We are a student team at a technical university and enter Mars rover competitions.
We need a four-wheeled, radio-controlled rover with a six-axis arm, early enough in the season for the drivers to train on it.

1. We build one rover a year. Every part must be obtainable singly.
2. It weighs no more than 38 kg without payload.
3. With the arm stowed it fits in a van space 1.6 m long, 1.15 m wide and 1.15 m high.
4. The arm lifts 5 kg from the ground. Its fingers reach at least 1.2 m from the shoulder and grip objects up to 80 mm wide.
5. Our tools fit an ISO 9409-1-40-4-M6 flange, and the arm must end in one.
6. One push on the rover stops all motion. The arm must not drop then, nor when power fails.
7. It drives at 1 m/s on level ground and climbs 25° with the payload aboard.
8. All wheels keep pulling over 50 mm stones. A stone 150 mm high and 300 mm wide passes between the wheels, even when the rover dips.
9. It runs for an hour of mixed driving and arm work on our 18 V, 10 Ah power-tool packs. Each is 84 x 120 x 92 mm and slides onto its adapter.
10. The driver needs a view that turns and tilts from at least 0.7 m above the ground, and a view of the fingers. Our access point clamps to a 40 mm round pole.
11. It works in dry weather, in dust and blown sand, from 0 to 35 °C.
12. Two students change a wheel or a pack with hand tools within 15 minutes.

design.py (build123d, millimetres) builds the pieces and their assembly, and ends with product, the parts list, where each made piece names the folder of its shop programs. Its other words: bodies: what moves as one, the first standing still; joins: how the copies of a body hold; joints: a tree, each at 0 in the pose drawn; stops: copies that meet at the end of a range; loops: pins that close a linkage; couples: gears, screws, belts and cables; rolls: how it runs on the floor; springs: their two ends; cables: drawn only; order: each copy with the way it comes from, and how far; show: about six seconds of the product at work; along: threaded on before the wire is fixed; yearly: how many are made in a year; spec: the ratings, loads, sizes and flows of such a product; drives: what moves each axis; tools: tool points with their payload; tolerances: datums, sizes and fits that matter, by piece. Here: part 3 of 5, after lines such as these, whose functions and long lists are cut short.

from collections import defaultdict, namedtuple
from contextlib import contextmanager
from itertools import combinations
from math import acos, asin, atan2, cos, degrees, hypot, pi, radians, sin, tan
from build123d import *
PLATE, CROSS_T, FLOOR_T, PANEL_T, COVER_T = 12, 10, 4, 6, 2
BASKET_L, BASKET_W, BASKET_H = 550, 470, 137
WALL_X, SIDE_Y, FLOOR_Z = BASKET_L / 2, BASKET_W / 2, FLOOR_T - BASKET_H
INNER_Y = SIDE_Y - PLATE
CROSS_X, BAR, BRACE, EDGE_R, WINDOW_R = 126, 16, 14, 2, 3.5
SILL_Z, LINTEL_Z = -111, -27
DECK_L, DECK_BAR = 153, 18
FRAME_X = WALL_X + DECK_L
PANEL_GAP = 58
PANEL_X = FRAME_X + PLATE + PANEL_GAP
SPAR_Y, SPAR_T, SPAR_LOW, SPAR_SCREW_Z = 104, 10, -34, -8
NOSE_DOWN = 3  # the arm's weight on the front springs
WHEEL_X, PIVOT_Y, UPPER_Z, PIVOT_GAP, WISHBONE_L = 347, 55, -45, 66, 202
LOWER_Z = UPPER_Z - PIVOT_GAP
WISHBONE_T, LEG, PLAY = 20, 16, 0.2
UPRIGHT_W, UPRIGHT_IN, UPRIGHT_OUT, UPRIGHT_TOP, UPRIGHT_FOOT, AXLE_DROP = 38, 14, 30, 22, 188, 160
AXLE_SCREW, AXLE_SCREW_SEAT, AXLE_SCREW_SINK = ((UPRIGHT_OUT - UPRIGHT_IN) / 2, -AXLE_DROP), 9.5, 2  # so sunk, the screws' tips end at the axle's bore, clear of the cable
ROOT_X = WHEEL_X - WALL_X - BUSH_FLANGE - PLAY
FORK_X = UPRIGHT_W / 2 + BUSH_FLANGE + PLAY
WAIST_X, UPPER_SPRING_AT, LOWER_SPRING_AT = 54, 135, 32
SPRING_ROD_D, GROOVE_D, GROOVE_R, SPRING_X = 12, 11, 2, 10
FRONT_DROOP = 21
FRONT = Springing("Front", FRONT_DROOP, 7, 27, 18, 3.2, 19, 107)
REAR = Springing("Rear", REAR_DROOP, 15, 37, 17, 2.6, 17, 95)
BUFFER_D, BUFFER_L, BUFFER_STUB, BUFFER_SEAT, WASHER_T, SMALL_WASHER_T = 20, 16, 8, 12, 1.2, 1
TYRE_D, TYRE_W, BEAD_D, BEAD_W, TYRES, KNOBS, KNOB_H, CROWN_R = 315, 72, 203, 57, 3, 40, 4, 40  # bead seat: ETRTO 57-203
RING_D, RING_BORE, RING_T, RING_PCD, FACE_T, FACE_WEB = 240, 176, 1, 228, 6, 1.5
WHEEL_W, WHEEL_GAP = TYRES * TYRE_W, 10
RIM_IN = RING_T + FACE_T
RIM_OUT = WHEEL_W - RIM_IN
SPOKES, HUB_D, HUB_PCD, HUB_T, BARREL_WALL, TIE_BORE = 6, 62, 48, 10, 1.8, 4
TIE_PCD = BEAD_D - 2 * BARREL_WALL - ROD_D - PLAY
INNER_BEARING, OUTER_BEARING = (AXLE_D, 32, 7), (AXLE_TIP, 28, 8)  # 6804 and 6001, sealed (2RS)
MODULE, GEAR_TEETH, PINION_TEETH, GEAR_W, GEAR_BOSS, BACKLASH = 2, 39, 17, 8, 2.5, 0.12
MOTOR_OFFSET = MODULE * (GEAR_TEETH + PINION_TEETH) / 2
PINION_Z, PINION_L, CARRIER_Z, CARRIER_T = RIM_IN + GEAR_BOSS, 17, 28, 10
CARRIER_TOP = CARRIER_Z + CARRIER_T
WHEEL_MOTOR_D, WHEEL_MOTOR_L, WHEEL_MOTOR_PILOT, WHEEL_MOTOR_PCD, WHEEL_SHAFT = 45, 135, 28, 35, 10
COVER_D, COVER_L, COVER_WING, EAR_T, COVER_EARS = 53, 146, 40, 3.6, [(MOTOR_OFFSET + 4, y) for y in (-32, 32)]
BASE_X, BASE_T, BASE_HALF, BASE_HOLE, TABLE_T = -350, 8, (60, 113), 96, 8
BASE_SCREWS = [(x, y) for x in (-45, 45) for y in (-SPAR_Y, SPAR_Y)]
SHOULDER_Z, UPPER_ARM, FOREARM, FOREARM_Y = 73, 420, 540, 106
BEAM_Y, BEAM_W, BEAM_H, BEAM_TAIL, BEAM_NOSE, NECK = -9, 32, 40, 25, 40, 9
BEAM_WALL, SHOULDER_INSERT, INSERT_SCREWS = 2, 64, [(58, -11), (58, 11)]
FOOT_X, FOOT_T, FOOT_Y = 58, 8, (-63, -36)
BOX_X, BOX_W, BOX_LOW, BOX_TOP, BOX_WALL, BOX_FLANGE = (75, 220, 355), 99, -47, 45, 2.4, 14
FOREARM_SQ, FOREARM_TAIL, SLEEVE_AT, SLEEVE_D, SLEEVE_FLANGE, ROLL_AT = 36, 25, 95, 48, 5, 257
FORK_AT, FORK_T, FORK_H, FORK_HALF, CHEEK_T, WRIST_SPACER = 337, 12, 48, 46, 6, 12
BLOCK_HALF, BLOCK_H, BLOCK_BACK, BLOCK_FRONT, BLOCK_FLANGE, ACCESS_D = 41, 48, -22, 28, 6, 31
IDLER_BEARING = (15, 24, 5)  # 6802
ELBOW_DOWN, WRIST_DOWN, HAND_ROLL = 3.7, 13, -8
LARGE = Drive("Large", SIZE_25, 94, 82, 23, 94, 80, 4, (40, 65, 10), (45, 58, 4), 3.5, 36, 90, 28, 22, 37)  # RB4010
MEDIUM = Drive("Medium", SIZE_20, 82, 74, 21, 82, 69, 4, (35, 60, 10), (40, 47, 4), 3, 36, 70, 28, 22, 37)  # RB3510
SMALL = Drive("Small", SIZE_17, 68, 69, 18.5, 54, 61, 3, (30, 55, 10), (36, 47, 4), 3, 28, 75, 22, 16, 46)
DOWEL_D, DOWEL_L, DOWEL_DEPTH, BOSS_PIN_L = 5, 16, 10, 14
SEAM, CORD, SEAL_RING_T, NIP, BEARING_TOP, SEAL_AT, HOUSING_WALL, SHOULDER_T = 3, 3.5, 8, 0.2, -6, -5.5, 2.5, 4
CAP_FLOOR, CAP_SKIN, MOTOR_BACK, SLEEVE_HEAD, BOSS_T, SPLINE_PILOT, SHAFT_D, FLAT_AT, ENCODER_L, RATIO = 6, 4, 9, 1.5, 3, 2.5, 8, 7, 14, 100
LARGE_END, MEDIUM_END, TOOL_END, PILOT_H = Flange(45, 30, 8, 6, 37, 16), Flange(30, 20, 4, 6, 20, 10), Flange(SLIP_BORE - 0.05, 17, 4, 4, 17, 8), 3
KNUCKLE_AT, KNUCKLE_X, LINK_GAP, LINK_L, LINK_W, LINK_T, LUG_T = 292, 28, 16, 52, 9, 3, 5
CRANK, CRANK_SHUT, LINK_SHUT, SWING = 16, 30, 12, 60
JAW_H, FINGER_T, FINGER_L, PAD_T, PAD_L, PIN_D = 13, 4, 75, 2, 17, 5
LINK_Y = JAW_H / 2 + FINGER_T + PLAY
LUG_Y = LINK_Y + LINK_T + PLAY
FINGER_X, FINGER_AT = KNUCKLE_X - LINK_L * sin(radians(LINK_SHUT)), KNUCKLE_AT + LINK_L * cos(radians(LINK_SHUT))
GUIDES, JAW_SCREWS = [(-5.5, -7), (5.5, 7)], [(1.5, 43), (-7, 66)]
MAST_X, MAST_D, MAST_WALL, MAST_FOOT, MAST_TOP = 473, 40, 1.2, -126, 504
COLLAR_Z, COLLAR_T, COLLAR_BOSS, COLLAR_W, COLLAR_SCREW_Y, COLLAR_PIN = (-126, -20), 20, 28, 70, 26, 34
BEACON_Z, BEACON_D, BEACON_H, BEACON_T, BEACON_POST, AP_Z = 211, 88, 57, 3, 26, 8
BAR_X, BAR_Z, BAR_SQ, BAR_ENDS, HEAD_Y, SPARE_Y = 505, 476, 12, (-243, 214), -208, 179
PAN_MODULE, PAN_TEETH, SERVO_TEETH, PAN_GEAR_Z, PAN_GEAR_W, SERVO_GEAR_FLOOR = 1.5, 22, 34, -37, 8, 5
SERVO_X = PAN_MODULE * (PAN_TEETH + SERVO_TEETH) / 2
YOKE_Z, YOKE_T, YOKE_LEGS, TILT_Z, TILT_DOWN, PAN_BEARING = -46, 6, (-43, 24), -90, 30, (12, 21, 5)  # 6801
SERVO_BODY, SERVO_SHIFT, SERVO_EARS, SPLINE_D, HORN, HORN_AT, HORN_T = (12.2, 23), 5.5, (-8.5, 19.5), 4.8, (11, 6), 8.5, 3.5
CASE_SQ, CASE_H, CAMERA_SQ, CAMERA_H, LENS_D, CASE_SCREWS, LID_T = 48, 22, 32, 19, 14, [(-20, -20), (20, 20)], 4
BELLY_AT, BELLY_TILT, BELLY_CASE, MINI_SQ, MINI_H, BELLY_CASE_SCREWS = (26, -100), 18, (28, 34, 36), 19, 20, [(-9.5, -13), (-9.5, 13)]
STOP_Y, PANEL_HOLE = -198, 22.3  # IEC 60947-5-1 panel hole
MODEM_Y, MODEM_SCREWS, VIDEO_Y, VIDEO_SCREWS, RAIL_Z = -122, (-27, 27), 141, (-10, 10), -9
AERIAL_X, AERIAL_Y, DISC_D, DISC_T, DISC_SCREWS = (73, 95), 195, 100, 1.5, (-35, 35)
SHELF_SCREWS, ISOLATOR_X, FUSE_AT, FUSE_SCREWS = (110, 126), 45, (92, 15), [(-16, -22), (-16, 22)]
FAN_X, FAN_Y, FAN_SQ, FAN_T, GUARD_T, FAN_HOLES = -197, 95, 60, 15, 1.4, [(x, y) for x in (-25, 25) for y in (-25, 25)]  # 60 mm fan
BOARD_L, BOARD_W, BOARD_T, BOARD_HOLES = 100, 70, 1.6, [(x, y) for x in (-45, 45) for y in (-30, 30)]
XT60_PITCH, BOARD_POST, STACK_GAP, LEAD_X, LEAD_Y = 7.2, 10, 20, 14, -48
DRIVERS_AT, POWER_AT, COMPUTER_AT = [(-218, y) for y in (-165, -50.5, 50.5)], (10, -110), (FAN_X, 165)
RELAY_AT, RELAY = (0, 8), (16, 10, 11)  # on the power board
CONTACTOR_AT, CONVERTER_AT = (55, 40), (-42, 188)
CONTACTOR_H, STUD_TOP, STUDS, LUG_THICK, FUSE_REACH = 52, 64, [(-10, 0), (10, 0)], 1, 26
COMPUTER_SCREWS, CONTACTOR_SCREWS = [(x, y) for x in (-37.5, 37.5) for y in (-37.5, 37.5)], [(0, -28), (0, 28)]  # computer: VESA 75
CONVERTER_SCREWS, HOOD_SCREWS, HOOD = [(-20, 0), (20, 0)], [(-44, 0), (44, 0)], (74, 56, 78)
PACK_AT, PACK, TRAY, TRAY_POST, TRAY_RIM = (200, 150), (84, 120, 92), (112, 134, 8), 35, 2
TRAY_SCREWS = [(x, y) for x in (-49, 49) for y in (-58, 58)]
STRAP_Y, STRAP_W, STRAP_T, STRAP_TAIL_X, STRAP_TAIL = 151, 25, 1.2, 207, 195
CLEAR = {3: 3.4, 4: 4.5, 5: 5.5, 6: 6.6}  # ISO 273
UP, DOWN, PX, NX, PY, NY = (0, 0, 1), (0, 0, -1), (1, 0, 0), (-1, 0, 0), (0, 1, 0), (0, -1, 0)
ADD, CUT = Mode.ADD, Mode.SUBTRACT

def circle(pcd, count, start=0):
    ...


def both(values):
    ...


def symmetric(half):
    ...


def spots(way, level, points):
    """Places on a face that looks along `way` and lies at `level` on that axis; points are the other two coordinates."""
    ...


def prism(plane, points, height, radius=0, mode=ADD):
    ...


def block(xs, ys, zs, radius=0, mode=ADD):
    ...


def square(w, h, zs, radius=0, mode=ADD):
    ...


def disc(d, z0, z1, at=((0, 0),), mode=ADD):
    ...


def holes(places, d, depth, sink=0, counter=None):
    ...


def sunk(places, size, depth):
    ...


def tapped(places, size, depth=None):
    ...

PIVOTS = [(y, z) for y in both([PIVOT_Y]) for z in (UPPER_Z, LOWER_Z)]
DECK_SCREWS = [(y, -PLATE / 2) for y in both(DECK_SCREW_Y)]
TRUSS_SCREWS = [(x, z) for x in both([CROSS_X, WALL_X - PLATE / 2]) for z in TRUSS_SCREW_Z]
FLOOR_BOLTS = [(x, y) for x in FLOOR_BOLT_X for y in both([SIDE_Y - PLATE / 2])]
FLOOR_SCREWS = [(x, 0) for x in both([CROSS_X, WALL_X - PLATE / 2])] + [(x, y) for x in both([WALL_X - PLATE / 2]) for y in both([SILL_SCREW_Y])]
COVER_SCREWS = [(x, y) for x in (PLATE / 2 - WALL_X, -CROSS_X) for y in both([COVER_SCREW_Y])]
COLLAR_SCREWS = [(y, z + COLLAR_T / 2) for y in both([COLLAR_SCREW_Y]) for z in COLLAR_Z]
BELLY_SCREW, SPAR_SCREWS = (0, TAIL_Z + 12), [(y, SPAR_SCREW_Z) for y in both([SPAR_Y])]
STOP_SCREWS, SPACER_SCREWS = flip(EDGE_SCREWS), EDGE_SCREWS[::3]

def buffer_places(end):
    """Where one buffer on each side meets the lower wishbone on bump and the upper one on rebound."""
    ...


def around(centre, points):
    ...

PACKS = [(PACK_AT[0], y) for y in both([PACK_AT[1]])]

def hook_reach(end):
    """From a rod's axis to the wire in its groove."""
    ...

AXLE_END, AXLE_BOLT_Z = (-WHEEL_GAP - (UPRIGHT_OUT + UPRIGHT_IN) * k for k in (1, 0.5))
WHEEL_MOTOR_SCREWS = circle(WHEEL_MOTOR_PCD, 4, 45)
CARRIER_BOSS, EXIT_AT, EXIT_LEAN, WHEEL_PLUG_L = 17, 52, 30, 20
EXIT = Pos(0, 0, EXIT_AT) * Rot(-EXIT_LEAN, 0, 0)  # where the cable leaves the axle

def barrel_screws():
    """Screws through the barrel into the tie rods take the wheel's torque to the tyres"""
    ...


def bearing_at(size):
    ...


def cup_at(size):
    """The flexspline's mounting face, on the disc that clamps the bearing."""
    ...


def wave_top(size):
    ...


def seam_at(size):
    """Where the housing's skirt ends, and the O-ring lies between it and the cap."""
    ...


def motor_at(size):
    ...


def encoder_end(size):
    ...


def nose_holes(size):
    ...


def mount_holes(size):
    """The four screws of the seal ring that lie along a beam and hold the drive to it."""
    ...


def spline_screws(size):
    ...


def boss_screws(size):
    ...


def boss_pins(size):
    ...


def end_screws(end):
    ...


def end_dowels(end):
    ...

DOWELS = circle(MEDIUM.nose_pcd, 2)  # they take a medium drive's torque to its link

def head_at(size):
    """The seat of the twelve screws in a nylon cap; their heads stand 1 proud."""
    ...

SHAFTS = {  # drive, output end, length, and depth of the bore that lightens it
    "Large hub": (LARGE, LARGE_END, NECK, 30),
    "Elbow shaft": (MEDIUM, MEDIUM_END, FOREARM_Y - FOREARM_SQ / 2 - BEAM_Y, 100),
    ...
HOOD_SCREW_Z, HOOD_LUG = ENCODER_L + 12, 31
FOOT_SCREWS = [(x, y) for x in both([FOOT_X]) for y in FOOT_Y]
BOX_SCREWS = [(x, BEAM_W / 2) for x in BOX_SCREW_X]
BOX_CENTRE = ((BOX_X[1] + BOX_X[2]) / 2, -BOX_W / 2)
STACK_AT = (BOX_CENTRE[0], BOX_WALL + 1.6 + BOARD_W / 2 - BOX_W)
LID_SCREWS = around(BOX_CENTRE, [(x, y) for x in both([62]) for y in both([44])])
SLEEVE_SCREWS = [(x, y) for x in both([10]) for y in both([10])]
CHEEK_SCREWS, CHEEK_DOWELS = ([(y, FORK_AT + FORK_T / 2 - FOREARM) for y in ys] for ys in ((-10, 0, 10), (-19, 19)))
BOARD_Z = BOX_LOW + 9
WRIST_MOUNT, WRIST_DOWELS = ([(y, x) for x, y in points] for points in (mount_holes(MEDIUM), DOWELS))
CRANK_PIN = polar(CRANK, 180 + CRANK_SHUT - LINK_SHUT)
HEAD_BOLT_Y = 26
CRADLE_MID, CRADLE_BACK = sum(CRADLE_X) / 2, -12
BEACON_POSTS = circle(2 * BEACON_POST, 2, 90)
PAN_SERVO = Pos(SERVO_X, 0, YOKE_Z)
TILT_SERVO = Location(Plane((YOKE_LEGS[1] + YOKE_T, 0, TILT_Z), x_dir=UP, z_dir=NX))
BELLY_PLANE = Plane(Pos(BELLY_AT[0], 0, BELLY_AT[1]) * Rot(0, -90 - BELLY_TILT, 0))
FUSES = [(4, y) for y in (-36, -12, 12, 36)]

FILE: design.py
def make_computer():
    with BuildPart() as p:
        square(104, 110, (0, 48), 6)
        for x in range(-42, 43, 12):
            block((x - 3, x + 3), (-55, 55), (38, 48), mode=CUT)
        tapped(spots(DOWN, 0, COMPUTER_SCREWS), 4, 8)
    return p.part


def make_contactor():
    with BuildPart() as p:
        square(20, 70, (0, 4), 5)
        disc(42, 0, CONTACTOR_H)
        disc(6, CONTACTOR_H, STUD_TOP, STUDS)
        disc(CLEAR[4], 0, 4, CONTACTOR_SCREWS, CUT)
    return p.part


def make_control_fuse():
    """A holder whose tongue lies on the contactor's battery stud, so that no thin wire is ahead of its fuse."""
    with BuildPart() as p:
        block((-6, 6), (-10, 6), (0, LUG_THICK), 2)
        block((-7, 7), (-FUSE_REACH, -8), (0, 16), 2)
        disc(6.4, 0, LUG_THICK, mode=CUT)
    return p.part


def make_converter():
    with BuildPart() as p:
        square(62, 40, (0, 58), 2)
        tapped(spots(DOWN, 0, CONVERTER_SCREWS), 4, 8)
    return p.part


def make_converter_hood():
    l, w, h = HOOD
    with BuildPart() as p:
        square(l, w, (0, h), 4)
        square(l + 26, 14, (0, 4), 3)
        square(l - 4, w - 4, (0, h - 2), 2, CUT)
        disc(CLEAR[4], 0, 4, HOOD_SCREWS, CUT)
        holes(spots(NY, -w / 2, [(x, z) for x in (-20, 0, 20) for z in (18, 64)]), 12, 2)
    return p.part


def make_battery_tray():
    l, w, t = TRAY
    with BuildPart() as p:
        square(l, w, (0, t), 6)
        square(PACK[0] + 0.6, PACK[1] + 0.6, (t - TRAY_RIM, t), 6, CUT)
        square(PACK[0] - 24, PACK[1] - 24, (0, t), 6, CUT)
        sunk(spots(UP, t, TRAY_SCREWS), 4, t)
    return p.part


RAIL_Y = (-PACK[1] / 2, -6)


def rail(grow):
    """The section of the pack's slide rail."""
    return symmetric([(20 + grow, 0), (20 + grow, 4 - grow), (25 + grow, 4 - grow), (25 + grow, 9 + grow)])


def make_battery():
    with BuildPart() as p:
        square(*PACK[:2], (-PACK[2], 0), 7)
        prism(Plane.XZ.offset(-RAIL_Y[1]), rail(0), RAIL_Y[1] - RAIL_Y[0])
        prism(Plane.YZ.offset(-6), [(-30, 9), (-24, 9), (-24, 9.9)], 12)  # the pack's latch
    return p.part


def make_battery_adapter():
    with BuildPart() as p:
        prism(Plane.XZ.offset(-RAIL_Y[1] - 6), [(-44, 0), (44, 0), (44, 16, 2), (30, 25, 2), (-44, 25, 2)], RAIL_Y[1] - RAIL_Y[0] + 12)
        prism(Plane.XZ.offset(-RAIL_Y[1] - 6), rail(0.25), RAIL_Y[1] - RAIL_Y[0] + 6.2, mode=CUT)
        block((-7, 7), (-31, -23.8), (9, 11), mode=CUT)
        disc(6, 9, 25, [(x, LEAD_Y) for x in both([LEAD_X])], CUT)
    return p.part


def strap(side):
    """Webbing from the cross frame's bar over the pack to the deck's bar, with its tail over the side rail."""
    x0, x1, t = CROSS_X - CROSS_T / 2, WALL_X + DECK_BAR, STRAP_T
    band = [(x0 + 9, -BAR), (x0, -BAR), (x0, 0), (x1, 0), (x1, -PLATE), (x1 - 15, -PLATE), (x1 - 15, -PLATE - t), (x1 + t, -PLATE - t), (x1 + t, t), (x0 - t, t), (x0 - t, -BAR - t), (x0 + 9, -BAR - t)]
    tail = [(STRAP_Y + 1, 0), (SIDE_Y, 0), (SIDE_Y, -STRAP_TAIL), (SIDE_Y + t, -STRAP_TAIL), (SIDE_Y + t, t), (STRAP_Y + 1, t)]
    ys = sorted((side * STRAP_Y, side * (STRAP_Y + STRAP_W)))
    with BuildPart() as p:
        prism(Plane.XZ.offset(-ys[1]), band, STRAP_W)
        prism(Plane.YZ.offset(STRAP_TAIL_X), [(side * y, z) for y, z in tail], STRAP_W)
        block((x0 + 8, x0 + 34), ys, (t, 8), 3)
    return p.part


def make_left_strap():
    return strap(-1)


def make_right_strap():
    return strap(1)


# ---------------------------------------------------------------- where each copy goes, and in which order
#
# Screws into metal get thread locker, gears and reducers grease, and the gap under a seal ring liquid gasket. The arm's cap screws are of class 12.9.
# Ball and roller bearings are drawn at the nominal size of their seats, which are k5 and K7

PLACES, BODIES, ORDER = defaultdict(list), defaultdict(list, chassis=[]), [[]]
JOINS, JOINTS, LOOPS, COUPLES, STOPS, SPRINGS, DRIVES, WHEELS, CABLES = ([] for _ in range(9))

REACH = 300
AXLE_Z = UPPER_Z - WISHBONE_L * sin(radians(FRONT_DROOP)) - AXLE_DROP
CHASSIS = Pos(0, 0, TYRE_D / 2 - AXLE_Z * cos(radians(NOSE_DOWN)) + WHEEL_X * sin(radians(NOSE_DOWN))) * Rot(0, -NOSE_DOWN, 0)
ENDS, SPRINGING = {-1: CHASSIS * Rot(0, 0, 180), 1: CHASSIS}, {-1: FRONT, 1: REAR}
FLOOR = CHASSIS * Pos(0, 0, FLOOR_Z)
FRONT_DECK, REAR_DECK = (ENDS[end] * Pos(WALL_X, 0, 0) for end in (-1, 1))
PANEL = CHASSIS * Pos(PANEL_X, 0, 0)
MAST = CHASSIS * Pos(MAST_X, 0, 0)
HEAD_FRAME = CHASSIS * Pos(BAR_X, HEAD_Y, BAR_Z)
CRADLE = HEAD_FRAME * Pos(0, 0, TILT_Z) * Rot(90 + TILT_DOWN, 0, 0)
BASE = CHASSIS * Pos(BASE_X, 0, 0)
BEAM = BASE * Pos(0, BEAM_Y, SHOULDER_Z)
ACROSS = Location(Plane((0, 0, 0), x_dir=NX, z_dir=PY))
SHOULDER, ELBOW = BEAM * Pos(0, -NECK, 0) * ACROSS, BEAM * Pos(UPPER_ARM, 0, 0) * ACROSS
FORE = BASE * Location(Plane((UPPER_ARM, FOREARM_Y, SHOULDER_Z), x_dir=NY, z_dir=NX)) * Rot(ELBOW_DOWN, 0, 0)
FORK = FORE * Pos(0, 0, FOREARM)
PITCH_DRIVE = FORK * Location(Plane((FORK_HALF + CHEEK_T + WRIST_SPACER, 0, 0), x_dir=UP, z_dir=NX))
WRIST = FORK * Rot(WRIST_DOWN, 0, 0)
TOOL_DRIVE = WRIST * Pos(0, 0, BLOCK_BACK) * Rot(0, 0, 90)
HAND = WRIST * Rot(0, 0, HAND_ROLL)
DRIVERS, POWER_BOARD = [FLOOR * Pos(*at, BOARD_POST) * Rot(0, 0, -90) for at in DRIVERS_AT], FLOOR * Pos(*POWER_AT, BOARD_POST)
STACK = [BEAM * Pos(*STACK_AT, BOARD_Z + k * (STACK_GAP + BOARD_T)) for k in range(3)]
COMPUTER, CONTACTOR, CONVERTER = (FLOOR * Pos(*at) for at in (COMPUTER_AT, CONTACTOR_AT, CONVERTER_AT))
FANS = [CHASSIS * Pos(FAN_X, y, 0) for y in both([FAN_Y])]
ISOLATOR, FUSE_BLOCK = REAR_DECK * Pos(ISOLATOR_X, 0, -PLATE), REAR_DECK * Pos(*FUSE_AT)
AERIALS = FRONT_DECK * Pos(AERIAL_X[0], -AERIAL_Y, 0), REAR_DECK * Pos(AERIAL_X[1], AERIAL_Y, 0)
SHELF = FRONT_DECK * Pos(SHELF_SCREWS[1], AERIAL_Y, 0)
STOP = CHASSIS * Pos(FRAME_X + PLATE + PANEL_GAP / 2, STOP_Y, 0)
BELLY = PANEL * Pos(PANEL_T, *BELLY_SCREW)

ARM_TIE, ELBOW_TIE = (BEAM * Location(Plane.YZ.offset(x)) for x in (BOX_X[0] - 9, BOX_X[2] + 12))
FORE_TIE = FORE * Pos(0, 0, ROLL_AT - 36)
BAR_PLUG = CHASSIS * Pos(BAR_X, -70, BAR_Z + BAR_SQ / 2 + 8) * Rot(90, 0, 0)


def point(frame, p=(0, 0, 0)):
    return list((frame * Pos(*p)).position)


def direction(frame, v=UP):
    return list(((frame * Pos(*v)).position - frame.position).normalized())


def copy(piece, body, frame):
    PLACES[piece].append(frame)
    BODIES[body].append(name := f"{piece}-{len(PLACES[piece])}")
    return name


def step(names, way, travel=None, then=None, **how):
    """A screw comes from its own length away, anything else from well outside; `then` is the way out from there."""
    kind, _, length = names[0].rpartition("-")[0].rpartition("x")
    travel = travel or (float(length) + 8 if "screw" in kind else REACH)
    way_in = {"path": [[travel * v for v in way], [REACH * v for v in then]]} if then else {"from": way, "travel": travel}
    ORDER[-1].append({"put": names, **(how or (way_in if ORDER[-1] else {}))})
    return names


def put(piece, body, frames, way=UP, travel=None, **how):
    """One step: copies of a piece come in from `way`, a direction of their own."""
    many = frames if isinstance(frames, list) else [frames]
    names = step([copy(piece, body, frame) for frame in many], direction(many[0], way), travel, **how)
    return names if isinstance(frames, list) else names[0]


def put_unit(parts, frame, way=UP, travel=None):
    """One step: the parts (piece, body, and a place within the unit) of a bought unit."""
    return step([copy(piece, body, frame * rest[0] if rest else frame) for piece, body, *rest in parts], direction(frame, way), travel)


def fasten(piece, body, frame, way, level, points, travel=None, then=None):
    """Screws or nuts on the face of `frame` that looks along `way`."""
    return put(piece, body, [frame * spot for spot in spots(way, level, points)], UP, travel, then=then and direction(frame, then))


@contextmanager
def group(name, frame, way=UP, travel=None):
    """What is built on the bench, and then goes in from `way`."""
    ORDER.append([])
    yield
    steps = ORDER.pop()
    ORDER[-1].append({"group": name, "steps": steps})
    step(["@" + name], direction(frame, way), travel)


def join(how, a, *others):
    JOINS.extend([a, b, how] for b in others)


def hinge(name, on, moves, frame, axis=UP, **more):
    JOINTS.append({"name": name, "type": "hinge", "on": on, "moves": moves, "at": point(frame), "axis": direction(frame, axis), **more})


def bearing(name, inside, outside, frame, way=UP):
    return put_unit([(name + " inner ring", inside), (name + " outer ring", outside)], frame, way)


def camera(case, body, frame, piece="Camera", screws=CASE_SCREWS):
    """A case with its camera is screwed to the plate that it stands on."""
    with group(case + " with camera", frame):
        put(case, body, frame)
        put(piece, body, frame, DOWN)
    fasten("Tapping screw 2.9x13", body, frame, DOWN, -LID_T, screws)


def board(piece, body, frame, aside=0, soldered=()):
    """`aside`: how far the board is shifted along its length to pass a spar; `soldered`: parts that it carries, and their places."""
    fasten("Pillar M3x10", body, frame, UP, -BOARD_POST, BOARD_HOLES)
    fasten("Sunk screw M3x8", body, frame, DOWN, -BOARD_POST - FLOOR_T, BOARD_HOLES)
    if soldered:
        with group(piece.lower() + " with soldered parts", frame):
            put(piece, body, frame)
            for part, at in soldered:
                put(part, body, frame * at)
    else:
        moves = [(UP, 25), (PX, aside), (UP, REACH)]
        put(piece, body, frame, path=[[far * v for v in direction(frame, way)] for way, far in moves if far])
    fasten("Cap screw M3x6", body, frame, UP, BOARD_T, BOARD_HOLES)


def build_basket():
    """The end sections are built on the bench, where a straight driver reaches the screws on both sides of their walls."""
    put("Floor", "chassis", FLOOR)
    for end, frame in ENDS.items():
        with group(SPRINGING[end].name.lower() + " section", frame):
            build_end(end)
    put("Spar", "chassis", [CHASSIS * Location(Plane.XZ.offset(y)) for y in both([SPAR_Y])], PX, 160, then=direction(CHASSIS))
    put("Cross frame", "chassis", [end * Pos(CROSS_X - CROSS_T / 2, 0, 0) for end in ENDS.values()])
    fasten("Button screw M5x20", "chassis", CHASSIS, PX, CROSS_T / 2 - CROSS_X, SPAR_SCREWS)
    fasten("Sunk screw M4x16", "chassis", CHASSIS, DOWN, -BASKET_H, FLOOR_SCREWS)
    for side in (CHASSIS, ENDS[-1]):
        put("Side truss", "chassis", side * Pos(0, -INNER_Y, 0), NY)
        fasten("Sunk screw M4x25", "chassis", side, NY, -SIDE_Y, TRUSS_SCREWS)
    fasten("Sunk screw M4x35", "chassis", CHASSIS, DOWN, -BASKET_H, FLOOR_BOLTS)
    fasten("Lock nut M4", "chassis", CHASSIS, UP, SILL_Z, FLOOR_BOLTS, 10)


def close_pivots(body, frame, way, level, points):
    """A washer, screwed to its end, keeps a pivot rod in its seat."""
    fasten("Wide washer", body, frame, way, level, points, 20)
    fasten("Cap screw M5x12", body, frame, way, level + way[0] * WASHER_T, points)


def build_wishbone(name, piece, spring_rod, spring_at, spring_x, frame, outward):
    half = spring_x - LEG
    with group(name, frame, NY):
        arm = put(piece, name, frame)
        for way in (PX, NX):
            join("press", arm, *fasten("Bush", name, frame, way, way[0] * ROOT_X, [(0, 0)]))
        step([copy(spring_rod, name, frame * spots(PX, -half, [(spring_at, 0)])[0])], direction(frame))
        for way in (PX, NX):
            fasten("Sunk screw M5x25", name, frame, way, way[0] * spring_x, [(spring_at, 0)])
        for piece, x in (("Root pivot", WALL_X - PLATE - WHEEL_X), ("Pivot spacer", WHEEL_X - WALL_X)):
            fasten(piece, "chassis", frame, (outward, 0, 0), outward * x, [(0, 0)])
    fasten("Upright pivot", name, frame, PX, -FORK_X - LEG, [(WISHBONE_L, 0)])
    for way in (PX, NX):
        close_pivots(name, frame, way, way[0] * (FORK_X + LEG), [(WISHBONE_L, 0)])
    return arm


def corner_frames(end, side):
    """The frames of a corner's upper wishbone, lower wishbone, upright and wheel; y points outward, but in the wheel's frame z does."""
    corner, droop = CHASSIS * Pos(end * WHEEL_X, 0, 0) * Rot(0, 0, 90 - 90 * side), SPRINGING[end].droop
    upper, lower = (corner * Pos(0, PIVOT_Y, z) * Rot(-droop, 0, 0) for z in (UPPER_Z, LOWER_Z))
    upright = upper * Pos(0, WISHBONE_L, 0) * Rot(droop, 0, 0)
    return upper, lower, upright, upright * Location(Plane((0, UPRIGHT_OUT + WHEEL_GAP, -AXLE_DROP), x_dir=(side, 0, 0) if end < 0 else UP, z_dir=PY))


def corner_name(end, side):
    return f"{SPRINGING[end].name.lower()} {'left' if side < 0 else 'right'}"


def build_corner(end, side, buffer):
    at, sprung = corner_name(end, side), SPRINGING[end]
    turns = [sprung.droop - angle for angle in (sprung.rebound, sprung.bump)]
    upper, lower, upright, _ = corner_frames(end, side)
    top, bottom, post = at + " upper wishbone", at + " lower wishbone", at + " upright"
    pivots = [(0, 0), (0, -PIVOT_GAP)]
    with group(at + " corner", ENDS[end], PX):
        block_ = put("Upright", post, upright)
        for way in (PX, NX):
            join("press", block_, *fasten("Bush", post, upright, way, way[0] * UPRIGHT_W / 2, pivots))
        arms = [build_wishbone(top, "Upper wishbone", "Upper spring rod", UPPER_SPRING_AT, WAIST_X, upper, end * side),
                build_wishbone(bottom, "Lower wishbone", "Lower spring rod", LOWER_SPRING_AT, ROOT_X, lower, end * side)]
        for x in both([SPRING_X]):
            a, b = Vector(point(lower, (x, LOWER_SPRING_AT, 0))), Vector(point(upper, (x, UPPER_SPRING_AT, 0)))
            along = (b - a).normalized()
            a, b = a - along * hook_reach(sprung), b + along * hook_reach(sprung)
            spring = put(sprung.name + " spring", bottom, Location(Plane(a, x_dir=along.cross(Vector(direction(lower, PX))), z_dir=along)), (0, -x / SPRING_X, 0), sprung.d)
            SPRINGS.append({"copy": spring, "from": [bottom, list(a)], "to": [top, list(b)]})
    hinge(at + " suspension", "chassis", top, upper, PX, range=turns)
    hinge(bottom, "chassis", bottom, lower, PX)
    hinge(post, top, post, upright, PX)
    LOOPS.append({"between": [bottom, post], "at": point(upright, (0, *pivots[1])), "axis": direction(upright, PX)})
    STOPS.extend({"joint": at + " suspension", "at": turn, "between": [arm, buffer]} for arm, turn in zip(arms, turns))


def build_buffers(end, way, level):
    """Rubber sleeves on pins that are drawn into a wall by a screw from behind."""
    frame, places, behind, far = ENDS[end], buffer_places(SPRINGING[end]), (-way[0], 0, 0), level - way[0] * PLATE
    pins, sleeves = (fasten(piece, "chassis", frame, way, level, places, 30) for piece in ("Buffer pin", "Buffer"))
    for pin, sleeve_ in zip(pins, sleeves):
        join("press", pin, sleeve_)
    fasten("Wide washer", "chassis", frame, behind, far, places, 20)
    fasten("Button screw M5x10", "chassis", frame, behind, far - way[0] * WASHER_T, places)
    return sleeves


def build_end(end):
    frame, name = ENDS[end], SPRINGING[end].name
    put("End wall", "chassis", frame * Pos(WALL_X - PLATE, 0, 0))
    buffers = build_buffers(end, PX, WALL_X)
    for side in (-1, 1):
        build_corner(end, side, buffers[side != end])
    close_pivots("chassis", frame, NX, WALL_X - PLATE, PIVOTS)
    put(name + " deck", "chassis", frame * Pos(WALL_X, 0, 0))
    fasten("Button screw M4x25", "chassis", frame, NX, WALL_X - PLATE, DECK_SCREWS)
    with group(name.lower() + " end frame", frame, PX):
        put(name + " frame", "chassis", frame * Pos(FRAME_X, 0, 0))
        build_buffers(end, NX, FRAME_X)
    close_pivots("chassis", frame, PX, FRAME_X + PLATE, PIVOTS)
    fasten("Sunk screw M4x25", "chassis", frame, PX, FRAME_X + PLATE, DECK_SCREWS)


def build_wheel_face(piece, wheel, frame):
    """A spoked face and its guard ring; z runs outward from the face's inner side."""
    face = put(piece, wheel, frame)
    join("press", face, *fasten("Insert M4x6", wheel, frame, UP, FACE_T, circle(RING_PCD, 2 * SPOKES)))
    fasten("Cap screw M4x16", wheel, frame, UP, FACE_T, circle(HUB_PCD, SPOKES))
    put("Guard ring", wheel, frame * Pos(0, 0, FACE_T))
    fasten("Button screw M4x6", wheel, frame, UP, RIM_IN, circle(RING_PCD, 2 * SPOKES))


def build_wheel(end, side):
    at, spin = corner_name(end, side), 30 if end < 0 else 18
    _, _, upright, fixed = corner_frames(end, side)
    post, wheel, rotor = at + " upright", at + " wheel", at + " pinion"
    rim, motor = fixed * Rot(0, 0, spin), fixed * Pos(MOTOR_OFFSET, 0, CARRIER_TOP)
    pinion_turn = Rot(0, 0, -spin * GEAR_TEETH / PINION_TEETH % (360 / PINION_TEETH))
    pinion_at, ties = fixed * Pos(MOTOR_OFFSET, 0, PINION_Z) * pinion_turn, circle(TIE_PCD, SPOKES)
    with group(wheel, fixed):
        axle = put("Axle", post, fixed)
        fasten("Wheel socket", post, fixed, DOWN, AXLE_END, [(0, 0)])
        with group(at + " inner face", fixed):
            big = put("Wheel gear", wheel, rim * Pos(0, 0, RIM_IN))
            inner, outer = bearing("Inner wheel bearing", post, wheel, rim * Pos(0, 0, RIM_IN), DOWN)
            build_wheel_face("Inner face", wheel, rim * Pos(0, 0, RIM_IN) * Rot(180, 0, 0))
        join("press", inner, axle)
        join("press", outer, big)
        with group(at + " drive", fixed):
            put("Motor carrier", post, fixed * Pos(0, 0, CARRIER_Z))
            by = put_unit([("Wheel motor", post, Rot(180, 0, 0)), ("Wheel motor shaft", rotor, pinion_turn * Rot(180, 0, 0))], motor)
            fasten("Cap screw M4x16", post, motor, DOWN, -CARRIER_T, WHEEL_MOTOR_SCREWS)
            small = put("Pinion", rotor, pinion_at, DOWN)
            fasten("Set screw M4x6", rotor, pinion_at, NX, -WHEEL_SHAFT / 2 - 6, [(0, (GEAR_W + PINION_L) / 2)])
            put("Gear shroud", post, fixed * Pos(0, 0, CARRIER_Z), DOWN)
            fasten("Cap screw M3x8", post, fixed, DOWN, CARRIER_Z - EAR_T, COVER_EARS)
            put("Motor cover", post, motor)
            fasten("Cap screw M3x8", post, fixed, UP, CARRIER_TOP + EAR_T, COVER_EARS)
        for way in (PY, NY):
            fasten("Cap screw M5x12", post, fixed, way, way[1] * CARRIER_BOSS, [(0, CARRIER_Z + CARRIER_T / 2)])
        join("glue", axle, put("Axle sleeve", post, fixed * EXIT))
        put("Tie rod", wheel, [rim * Rot(0, 0, 360 * k / SPOKES) * Pos(TIE_PCD / 2, 0, RIM_IN) for k in range(SPOKES)])
        fasten("Button screw M5x16", wheel, rim, DOWN, 0, ties)
        barrel = put("Barrel", wheel, drum := rim * Pos(0, 0, RIM_IN) * Rot(0, 0, 180 / SPOKES))
        for place in barrel_screws():
            put("Sunk screw M3x10", wheel, drum * place)
        tyres = [put_unit([("Tyre", wheel), ("Tyre foam", wheel)], rim * Pos(0, 0, (k + 0.5) * TYRE_W) * Rot(0, 0, 4 * k))[0] for k in range(TYRES)]
        join("glue", barrel, *tyres)
        with group(at + " outer face", fixed):
            hub_ = put("Outer hub", wheel, rim * Pos(0, 0, RIM_OUT - HUB_T))
            inner, outer = bearing("Outer wheel bearing", post, wheel, rim * Pos(0, 0, RIM_OUT - OUTER_BEARING[2]))
            build_wheel_face("Outer face", wheel, rim * Pos(0, 0, RIM_OUT))
        join("press", inner, axle)
        join("press", outer, hub_)
        fasten("Button screw M5x16", wheel, rim, UP, WHEEL_W, ties)
        put("Wide washer", post, fixed * Pos(0, 0, RIM_OUT))
        fasten("Button screw M5x12", post, fixed, UP, RIM_OUT + WASHER_T, [(0, 0)])
    for way in (PX, NX):
        fasten("Cap screw M5x12", post, upright, way, way[0] * (UPRIGHT_W / 2 - AXLE_SCREW_SINK), [AXLE_SCREW])
    fasten("Wheel plug", post, fixed, DOWN, AXLE_END, [(0, 0)], 12)
    hinge(wheel, post, wheel, fixed * Pos(0, 0, WHEEL_W / 2), (0, 0, -side))
    hinge(rotor, post, rotor, pinion_at, (0, 0, -side))
    COUPLES.append({"follows": rotor, "drive": wheel, "ratio": -GEAR_TEETH / PINION_TEETH, "between": [small, big]})
    DRIVES.append({"joint": wheel, "by": by, "rated": 10, "peak": 30, "speed": 540, "brake": True})
    WHEELS.append([wheel, *tyres])


def build_electrics():
    for frame, aside in zip(DRIVERS, (0, -4, 4)):
        board("Driver board", "chassis", frame, aside)
    board("Power board", "chassis", POWER_BOARD, soldered=[("Stop relay", Pos(*RELAY_AT, BOARD_T))])
    join("glue", "Power board-1", "Stop relay-1")  # it is soldered
    for piece, frame, screws in (("Computer", COMPUTER, COMPUTER_SCREWS), ("Converter", CONVERTER, CONVERTER_SCREWS)):
        put(piece, "chassis", frame)
        fasten("Sunk screw M4x10", "chassis", frame, DOWN, -FLOOR_T, screws)
    for piece, frame, screws in (("Contactor", CONTACTOR, CONTACTOR_SCREWS), ("Converter hood", CONVERTER, HOOD_SCREWS)):
        put(piece, "chassis", frame)
        fasten("Sunk screw M4x14", "chassis", frame, DOWN, -FLOOR_T, screws)
        fasten("Lock nut M4", "chassis", frame, UP, 4, screws)
    put("Control fuse", "chassis", CONTACTOR * Pos(*STUDS[1], CONTACTOR_H))
    fasten("Lock nut M6", "chassis", CONTACTOR, UP, CONTACTOR_H + LUG_THICK, STUDS[1:])
    fasten("Lock nut M6", "chassis", CONTACTOR, UP, CONTACTOR_H, STUDS[:1])
    with group("cover with fans", CHASSIS):
        put("Clear cover", "chassis", CHASSIS * Pos(FAN_X, 0, 0))
        put("Fan", "chassis", FANS, DOWN)
        for fan in FANS:
            for way, level, fastener in ((UP, COVER_T, "Button screw M4x25"), (DOWN, -FAN_T, "Lock nut M4")):
                fasten("Fan guard", "chassis", fan, way, level, [(0, 0)])
                fasten(fastener, "chassis", fan, way, level + way[2] * GUARD_T, FAN_HOLES)
    fasten("Button screw M3x8", "chassis", CHASSIS, UP, COVER_T, COVER_SCREWS)
    for at in PACKS:
        tray = FLOOR * Pos(*at, TRAY_POST)
        fasten("Pillar M4x35", "chassis", tray, UP, -TRAY_POST, TRAY_SCREWS)
        fasten("Sunk screw M4x10", "chassis", tray, DOWN, -TRAY_POST - FLOOR_T, TRAY_SCREWS)
        put("Battery tray", "chassis", tray)
        fasten("Sunk screw M4x16", "chassis", tray, UP, TRAY[2], TRAY_SCREWS)
    put("Isolator", "chassis", ISOLATOR, DOWN)
    put("Panel nut", "chassis", ISOLATOR * Pos(0, 0, PLATE))
    holder = put("Fuse block", "chassis", FUSE_BLOCK)
    fasten("Cap screw M3x16", "chassis", FUSE_BLOCK, UP, 9, FUSE_SCREWS)
    join("press", holder, *put("Blade fuse", "chassis", [FUSE_BLOCK * Pos(*at) for at in FUSES]))  # their blades sit in spring contacts
    for disc_at in AERIALS:
        plane = put("Ground plane", "chassis", disc_at)
        fasten("Button screw M3x8", "chassis", disc_at, UP, DISC_T, [(x, 0) for x in DISC_SCREWS])
        join("glue", plane, put("Satellite aerial", "chassis", disc_at * Pos(0, 0, DISC_T)))
    with group("front camera", SHELF):
        put("Camera shelf", "chassis", SHELF)
        put_unit([("Front camera", "chassis"), ("Front lens", "chassis")], SHELF * Pos(34, 0, 6))
        fasten("Sunk screw M3x10", "chassis", SHELF, DOWN, 0, [(42, y) for y in both([8])])
    fasten("Cap screw M3x10", "chassis", SHELF, UP, 2.8, [(x - SHELF_SCREWS[1], 0) for x in SHELF_SCREWS])


def build_tail():
    gap = CHASSIS * Pos(FRAME_X + PLATE, 0, 0)
    put("Mast collar", "chassis", [MAST * Pos(0, 0, z) for z in COLLAR_Z], PX)
    with group("stop button", gap, PX):
        put("Stop housing", "chassis", gap)
        put_unit([("Stop button", "chassis"), ("Stop knob", "chassis")], STOP)
        fasten("Panel nut", "chassis", STOP * Rot(180, 0, 0), UP, 4, [(0, 0)], 32)
    fasten("Panel spacer", "chassis", gap, PX, 0, SPACER_SCREWS)
    with group("rear panel with radios", PANEL, PX):
        join("press", put("Rear panel", "chassis", PANEL), *fasten("Insert M3x6", "chassis", PANEL, PX, PANEL_T, [BELLY_SCREW]))
        put("Modem", "chassis", PANEL * Pos(0, MODEM_Y, RAIL_Z), NX)
        fasten("Button screw M3x12", "chassis", PANEL, PX, PANEL_T, [(MODEM_Y + y, RAIL_Z) for y in MODEM_SCREWS])
        put("Video transmitter", "chassis", PANEL * Pos(PANEL_T, VIDEO_Y, RAIL_Z), PX)
        fasten("Button screw M3x12", "chassis", PANEL, NX, 0, [(VIDEO_Y + y, RAIL_Z) for y in VIDEO_SCREWS])
    fasten("Cap screw M4x75", "chassis", PANEL, PX, PANEL_T, COLLAR_SCREWS + STOP_SCREWS + SPACER_SCREWS)
    with group("belly camera", BELLY, PX):
        put("Belly bracket", "chassis", BELLY)
        camera("Belly case", "chassis", BELLY * Location(BELLY_PLANE), "Mini camera", BELLY_CASE_SCREWS)
    fasten("Cap screw M3x8", "chassis", BELLY, PX, LID_T, [(0, 0)])


def build_mast():
    beacon, bar = MAST * Pos(0, 0, BEACON_Z), CHASSIS * Pos(BAR_X, 0, BAR_Z)
    mast = put("Mast", "chassis", MAST, travel=200)
    pins = [(0, z + COLLAR_PIN) for z in COLLAR_Z]
    fasten("Cap screw M4x55", "chassis", MAST, PY, MAST_D / 2 + 4.5, pins)
    fasten("Lock nut M4", "chassis", MAST, NY, -MAST_D / 2 - 4.5, pins, 20, then=UP)
    join("clamp", mast, put_unit([("Access point", "chassis"), ("Pole clamp", "chassis")], MAST * Pos(0, 0, AP_Z), travel=520)[1])
    base = put("Beacon base", "chassis", beacon, travel=320)
    fasten("Tapping screw 2.9x6.5", "chassis", beacon, PX, MAST_D / 2 + 3, [(0, 36)])
    join("glue", base, put("Beacon lamp", "chassis", beacon * Pos(0, 0, BEACON_T + 2)))
    put("Beacon diffuser", "chassis", beacon * Pos(0, 0, BEACON_T))
    put("Beacon lid", "chassis", beacon * Pos(0, 0, BEACON_H - BEACON_T))
    fasten("Tapping screw 2.9x9.5", "chassis", beacon, UP, BEACON_H, BEACON_POSTS)
    for way, level in ((UP, MAST_TOP), (DOWN, MAST_FOOT)):
        join("press", mast, *fasten("Grommet 38x30x10", "chassis", MAST, way, level, [(0, 0)], 30))
    with group("crossbar", bar, PX):
        tube_ = put("Crossbar", "chassis", bar)
        put("Bar clamp", "chassis", bar, PY)
        put("Spare clamp", "chassis", bar * Pos(0, SPARE_Y, 0), PY)
        with group("mast camera", bar, NY):
            build_mast_camera()
        for frame, at, low in ((bar, (0, SPARE_Y), -12), (HEAD_FRAME, (0, HEAD_BOLT_Y), -20)):
            fasten(f"Cap screw M4x{30 if low > -20 else 40}", "chassis", frame, UP, 12, [at])
            fasten("Lock nut M4", "chassis", frame, DOWN, low, [at], 8)
        join("glue", tube_, put("Bar connector", "chassis", BAR_PLUG, PY))  # it is taped to the bar
    fasten("Cap screw M5x75", "chassis", bar, PX, 11, [(0, 0)])
    fasten("Lock nut M5", "chassis", MAST, NX, -MAST_D / 2, [(0, BAR_Z)])


def servo(case_body, horn_body, frame, turn):
    by = put_unit([("Servo", case_body), ("Servo horn", horn_body, Rot(0, 0, turn))], frame, DOWN, 15)
    fasten("Tapping screw 2.2x6.5", case_body, frame, DOWN, -2, [(0, y) for y in SERVO_EARS], 8)
    return by


def build_mast_camera():
    yoke, cradle, rotor, below = "camera yoke", "camera cradle", "pan pinion", HEAD_FRAME * Pos(0, 0, YOKE_Z)
    head = put("Pan head", "chassis", HEAD_FRAME)
    join("press", head, *fasten("Insert M5x8", "chassis", below, DOWN, 0, [(0, 0)]))
    with group("yoke", HEAD_FRAME, DOWN):
        frame = put("Camera yoke", yoke, HEAD_FRAME)
        inner, outer = bearing("Pan bearing", "chassis", yoke, below, DOWN)
        pan = servo(yoke, rotor, HEAD_FRAME * PAN_SERVO, 180 / SERVO_TEETH)
        wheel = put("Servo gear", rotor, HEAD_FRAME * Pos(SERVO_X, 0, PAN_GEAR_Z) * Rot(0, 0, 180 / SERVO_TEETH))
        fasten("Tapping screw 2.2x6.5", rotor, HEAD_FRAME, UP, PAN_GEAR_Z + SERVO_GEAR_FLOOR, [(SERVO_X, 0)])
    for ring, seat in ((inner, head), (outer, frame)):
        join("glue", ring, seat)
    fasten("Wide washer", "chassis", below, DOWN, 0, [(0, 0)])
    fasten("Button screw M5x10", "chassis", below, DOWN, -WASHER_T, [(0, 0)])
    with group("cradle", HEAD_FRAME, DOWN):
        seat = put("Camera cradle", cradle, CRADLE)
        camera("Mast camera case", cradle, CRADLE * Pos(CRADLE_MID, 0, CRADLE_BACK))
    tilt = servo(yoke, cradle, HEAD_FRAME * TILT_SERVO, -TILT_DOWN)
    join("glue", seat, tilt[1])
    join("glue", frame, *fasten("Dowel 4x10", yoke, HEAD_FRAME, NX, YOKE_LEGS[0] + 10, [(0, TILT_Z)]))
    hinge("camera pan", "chassis", yoke, below, range=[-90, 90])
    hinge(rotor, yoke, rotor, HEAD_FRAME * PAN_SERVO)
    hinge("camera tilt", yoke, cradle, CRADLE, NX, range=[TILT_DOWN - 45, TILT_DOWN + 45])
    COUPLES.append({"follows": rotor, "drive": "camera pan", "ratio": PAN_TEETH / SERVO_TEETH, "between": [wheel, head]})
    DRIVES.append({"joint": "camera pan", "by": pan, "rated": 0.08, "peak": 0.13, "speed": 90})
    DRIVES.append({"joint": "camera tilt", "by": tilt, "rated": 0.12, "peak": 0.2, "speed": 90})


# Rated and peak torque in N m, and unloaded speed in degrees a second. Rated: the motor's torque x its gearhead x 100 x the efficiency of both;
# peak: no more than the reducer bears; the driver limits the current to it. The ranges are the controller's, which also keeps the arm off the chassis.
# It stops the elbow at 115 degrees until the shoulder has risen to 130, or the wrist's drive would meet the mast.
MAIN_RATING = (138, 200, 30)  # 0.12 x 19 x 100 x 0.61
ELBOW_RATING = (64, 107, 30)  # 0.055 x 26 x 100 x 0.61 = 87, cut to the reducer's mean load; the full payload on a level forearm is a passing load, and the brake holds it at rest
ROLL_RATING = (25, 54, 60)  # 0.042 x 9 x 100 x 0.67
WRIST_RATING = (28, 70, 75)  # 0.06 x 7 x 100 x 0.67
RAISED = {"shoulder": 45, "elbow": 70}  # the arm is lifted off the deck before it turns


def build_drive(name, frame, fixed, moving, parts, rating, limits, turn=0, sense=1, own=range(8), pins=None, **more):
    """A strain-wave joint, from its bearing inward. `own`: the seal ring's holes that no mounting screw uses; `pins`: the two that hold it to its link."""
    housing_, shaft_, motor = parts
    size, end, length, _ = SHAFTS[shaft_]
    kind, r, rotor, out, face = size.name, size.reducer, name + " rotor", frame * Rot(0, 0, turn), frame * Pos(0, 0, motor_at(size))
    case = put(housing_, fixed, frame)
    inner, outer = bearing(kind + " output bearing", moving, fixed, frame * Pos(0, 0, bearing_at(size)))
    with group(name + " seal ring", frame):
        ring = put(kind + " seal ring", fixed, frame)
        join("press", ring, put(kind + " lip seal", fixed, frame * Pos(0, 0, SEAL_AT), DOWN))
    if own:
        fasten(f"Cap screw M{size.screw}x12", fixed, frame, UP, -size.screw, [nose_holes(size)[k] for k in own])
    if pins:
        join("press", ring, *fasten(pins, fixed, frame, UP, -SEAL_RING_T - DOWEL_DEPTH, DOWELS))
    shaft = put(shaft_, moving, out)
    join("press", outer, case)
    join("press", shaft, inner, *fasten(f"Spring pin {DOWEL_D}x{DOWEL_L}", moving, out, UP, length - DOWEL_L / 2, end_dowels(end)),
         *fasten(f"Spring pin {r.pin}x{BOSS_PIN_L}", moving, out, DOWN, cup_at(size) - BOSS_T + PLAY + BOSS_PIN_L, boss_pins(size)))
    put(kind + " bearing clamp", moving, out, DOWN)
    cup = put(kind + " flexspline", moving, out, DOWN)
    fasten(f"Cap screw M{r.boss_screw}x16", moving, out, DOWN, cup_at(size) - BOSS_T, boss_screws(size))
    put(kind + " circular spline", fixed, frame, DOWN)
    with group(name + " motor", frame, DOWN):
        put(kind + " cap", fixed, frame)
        put(kind + " O-ring", fixed, frame * Pos(0, 0, seam_at(size) - SEAM / 2))
        *by, _ = put_unit([(motor, fixed), (motor + " shaft", rotor), (motor + " encoder", fixed, Pos(0, 0, -size.motor_l))], face, DOWN)
        fasten("Cap screw M3x12", fixed, face, UP, CAP_FLOOR, circle(size.motor_pcd, 4, 45))
        wave = put(kind + " wave generator", rotor, frame)
        put("Shaft washer", rotor, frame * Pos(0, 0, wave_top(size)))
        fasten("Button screw M4x10", rotor, frame, UP, wave_top(size) + SMALL_WASHER_T, [(0, 0)])
    if size is not SMALL:
        fasten(kind + " cap sleeve", fixed, frame, DOWN, head_at(size), spline_screws(size), 35)
        fasten("Cap screw M4x45" if size is LARGE else "Cap screw M3x40", fixed, frame, DOWN, head_at(size), spline_screws(size))
    hinge(name, fixed, moving, frame * Pos(0, 0, BEARING_TOP), (0, 0, sense), range=limits, **more)
    hinge(rotor, fixed, rotor, face, (0, 0, sense))
    COUPLES.append({"follows": rotor, "drive": name, "ratio": -RATIO, "between": [wave, cup], "unit": True})
    DRIVES.append({"joint": name, "by": by, **dict(zip(("rated", "peak", "speed"), rating)), "brake": True})


def hood(piece, size, body, frame):
    end = frame * Pos(0, 0, encoder_end(size))
    join("press", put(piece, body, end, DOWN), *fasten("Insert M4x6", body, end, PX, HOOD_LUG, [(0, HOOD_SCREW_Z)]))
    fasten("Set screw M4x12", body, end, PX, size.motor_d / 2 - 0.75 + 12, [(0, HOOD_SCREW_Z)])


def build_upper_arm():
    with group("arm base", BASE):
        build_drive("base", BASE, "chassis", "turret", ("Base housing", "Large hub", "Main motor"), MAIN_RATING, [-170, 170], own=(), after=RAISED)
        hood("Base hood", LARGE, "chassis", BASE)
        put("Base plate", "chassis", BASE)
        fasten("Sunk screw M4x25", "chassis", BASE, UP, BASE_T, nose_holes(LARGE))
    fasten("Sunk screw M5x30", "chassis", BASE, UP, BASE_T, BASE_SCREWS)
    put("Turntable", "turret", BASE * Pos(0, 0, NECK))
    fasten("Button screw M6x16", "turret", BASE, UP, NECK + TABLE_T, end_screws(LARGE_END))
    with group("shoulder drive", BASE):
        build_drive("shoulder", SHOULDER, "turret", "upper arm", ("Shoulder housing", "Large hub", "Main motor"), MAIN_RATING, [0, 180], sense=-1)
    fasten("Cap screw M6x16", "turret", BASE, UP, NECK + TABLE_T + FOOT_T, FOOT_SCREWS)
    with group("upper arm with elbow", BEAM, PY):
        beam = put("Upper arm", "upper arm", BEAM)
        join("glue", beam, put("Shoulder insert", "upper arm", BEAM, NX), put("Elbow insert", "upper arm", BEAM, PX))
        fasten("Button screw M4x10", "upper arm", BEAM, NY, 0, INSERT_SCREWS)
        join("crimp", beam, *fasten("Rivet nut", "upper arm", BEAM, UP, BEAM_H / 2, BOX_SCREWS, 20))
        with group("elbow drive", ELBOW, DOWN):
            build_drive("elbow", ELBOW, "upper arm", "forearm", ("Medium housing", "Elbow shaft", "Elbow motor"), ELBOW_RATING, [0, 340], -ELBOW_DOWN, own=(1, 2, 5, 6), pins=f"Spring pin {DOWEL_D}x30")
        fasten("Cap screw M4x50", "upper arm", BEAM, PY, BEAM_W, around((UPPER_ARM, 0), mount_holes(MEDIUM)))
    fasten("Cap screw M6x40", "upper arm", BEAM, PY, BEAM_W, end_screws(LARGE_END))
    put("Arm tray", "upper arm", BEAM)
    box = put("Driver box", "upper arm", BEAM)
    fasten("Cap screw M4x20", "upper arm", BEAM, UP, BEAM_H / 2 + BOX_FLANGE - 4, BOX_SCREWS)
    join("press", box, *fasten("Insert M3x6", "upper arm", STACK[0], UP, 0, BOARD_HOLES))
    for frame, fastener in zip(STACK, ("Standoff M3x20", "Standoff M3x20", "Cap screw M3x6")):  # each board's leads are plugged in before it is lowered
        put("Driver board", "upper arm", frame)
        fasten(fastener, "upper arm", frame, UP, BOARD_T, BOARD_HOLES)


def close_driver_box():
    put("Box lid", "upper arm", BEAM * Pos(*BOX_CENTRE, BOX_TOP - COVER_T))
    fasten("Tapping screw 2.9x9.5", "upper arm", BEAM, UP, BOX_TOP, LID_SCREWS)

def build_forearm():
    roll = FORE * Pos(0, 0, ROLL_AT)
    with group("forearm with hand", FORE, NX):
        build_drive("forearm roll", roll, "forearm", "fork", ("Small housing", "Roll shaft", "Roll motor"), ROLL_RATING, [-180, 180], after=RAISED)
        with group("forearm root", FORE, DOWN):
            root = put("Forearm", "forearm", FORE)
            put("Roll sleeve", "forearm", FORE)
            fasten("Cap screw M5x20", "forearm", FORE, UP, SLEEVE_AT + 10, SLEEVE_SCREWS)
        fasten("Cap screw M3x45", "forearm", roll, DOWN, -SMALL.length - SLEEVE_FLANGE, spline_screws(SMALL))
        join("glue", root, *fasten("Roll plug", "forearm", FORE, UP, 0, [(0, 0)], -16, then=PX))  # a wrap of tape holds it
        base = put("Fork base", "fork", FORE * Pos(0, 0, FORK_AT))
        fasten("Cap screw M6x25", "fork", FORE, UP, FORK_AT + FORK_T, end_screws(MEDIUM_END))
        for way in (PX, NX):
            join("press", base, *fasten(f"Dowel {DOWEL_D}x{DOWEL_L}", "fork", FORK, way, way[0] * (FORK_HALF + CHEEK_T - DOWEL_L), CHEEK_DOWELS))
        with group("wrist", FORE, PX):
            build_wrist()
        fasten("Button screw M4x16", "fork", FORK, PX, FORK_HALF + CHEEK_T, CHEEK_SCREWS)
        with group("idler cheek", FORK, NX):
            side = put("Idler cheek", "fork", FORK * Pos(-FORK_HALF - CHEEK_T, 0, 0))
            inner, outer = bearing("Idler bearing", "wrist", "fork", FORK * spots(PX, -FORK_HALF - IDLER_BEARING[2], [(0, 0)])[0])
        join("press", outer, side)
        join("press", inner, "Idler plug-1")
        fasten("Button screw M4x16", "fork", FORK, NX, -FORK_HALF - CHEEK_T, CHEEK_SCREWS)
        build_hand()
    fasten("Cap screw M6x40", "forearm", FORE, NX, 6 - FOREARM_SQ / 2, end_screws(MEDIUM_END))


def build_wrist():
    build_drive("wrist pitch", PITCH_DRIVE, "fork", "wrist", ("Medium housing", "Wrist shaft", "Wrist motor"), WRIST_RATING, [WRIST_DOWN - 100, WRIST_DOWN + 100], -WRIST_DOWN,
                own=(1, 2, 5, 6), pins=f"Dowel {DOWEL_D}x35", after=RAISED)
    hood("Wrist hood", MEDIUM, "fork", PITCH_DRIVE)
    put("Wrist spacer", "fork", PITCH_DRIVE)
    put("Drive cheek", "fork", FORK * Pos(FORK_HALF, 0, 0), NX)
    fasten("Sunk screw M4x35", "fork", FORK, NX, FORK_HALF, WRIST_MOUNT)
    block_ = put("Wrist block", "wrist", WRIST, NX)
    fasten("Cap screw M6x25", "wrist", WRIST, NX, BLOCK_HALF - 16, end_screws(MEDIUM_END))
    join("press", block_, *fasten("Idler plug", "wrist", WRIST, NX, -BLOCK_HALF, [(0, 0)]))
    with group("tool drive", WRIST, DOWN):
        build_drive("tool roll", TOOL_DRIVE, "wrist", "hand", ("Medium housing", "Tool shaft", "Wrist motor"), WRIST_RATING, [-180, 180], HAND_ROLL - 90, own=(1, 2, 5, 6), pins=f"Dowel {DOWEL_D}x24")
    fasten("Cap screw M4x25", "wrist", WRIST, UP, BLOCK_BACK + BLOCK_FLANGE, WRIST_MOUNT)


def build_finger(side, frame):
    """One finger on its two links; x points outward, y forward and z along the pins."""
    crank, guide, finger = (f"{side} {part}" for part in ("crank", "link", "finger"))
    tip = frame * Pos(FINGER_X, FINGER_AT, 0)
    roots = [frame * Pos(x, KNUCKLE_AT, 0) * Rot(0, 0, LINK_SHUT) for x in (KNUCKLE_X, KNUCKLE_X + LINK_GAP)]
    links = [("Finger crank", crank, roots[0], [(0, LINK_L), CRANK_PIN]), ("Finger link", guide, roots[1], [(0, LINK_L)])]
    with group(finger, frame, PX):
        jaw = put("Jaw", finger, tip * Pos(0, 0, -JAW_H / 2))
        pad = put("Jaw pad", finger, tip * Location(Plane((PAD_T - FINGER_X, FINGER_L - PAD_L / 2, 0), x_dir=PY, z_dir=NX)))
        for way, level in ((UP, JAW_H / 2), (DOWN, -JAW_H / 2 - FINGER_T)):
            put("Finger plate", finger, tip * Pos(0, 0, level), way)
            fasten("Cap screw M3x10", finger, tip, way, way[2] * (JAW_H / 2 + FINGER_T), JAW_SCREWS)
        for piece, body, root, pins in links:
            fasten("Finger pin", body, root, UP, -LINK_Y, pins)
            for way, level in ((UP, LINK_Y), (DOWN, -LINK_Y - LINK_T)):
                put(piece, body, root * Pos(0, 0, level), way)
                fasten("Cap screw M3x8", body, root, way, way[2] * (LINK_Y + LINK_T), pins[:1])
            put("Knuckle pin", "hand", root * Pos(0, 0, -LUG_Y))
    for way in (UP, DOWN):
        fasten("Cap screw M3x8", crank, roots[0], way, way[2] * (LINK_Y + LINK_T), [CRANK_PIN], REACH)
    join("glue", jaw, pad)
    for _, body, root, _ in links:
        hinge(body, "hand", body, root)
    hinge(finger, crank, finger, tip)
    LOOPS.append({"between": [guide, finger], "at": point(tip, (LINK_GAP, 0, 0)), "axis": direction(frame)})
    LOOPS.append({"between": ["grip nut", crank], "type": "slot", "at": point(roots[0], (*CRANK_PIN, 0)), "axis": direction(frame), "along": direction(frame, PX)})
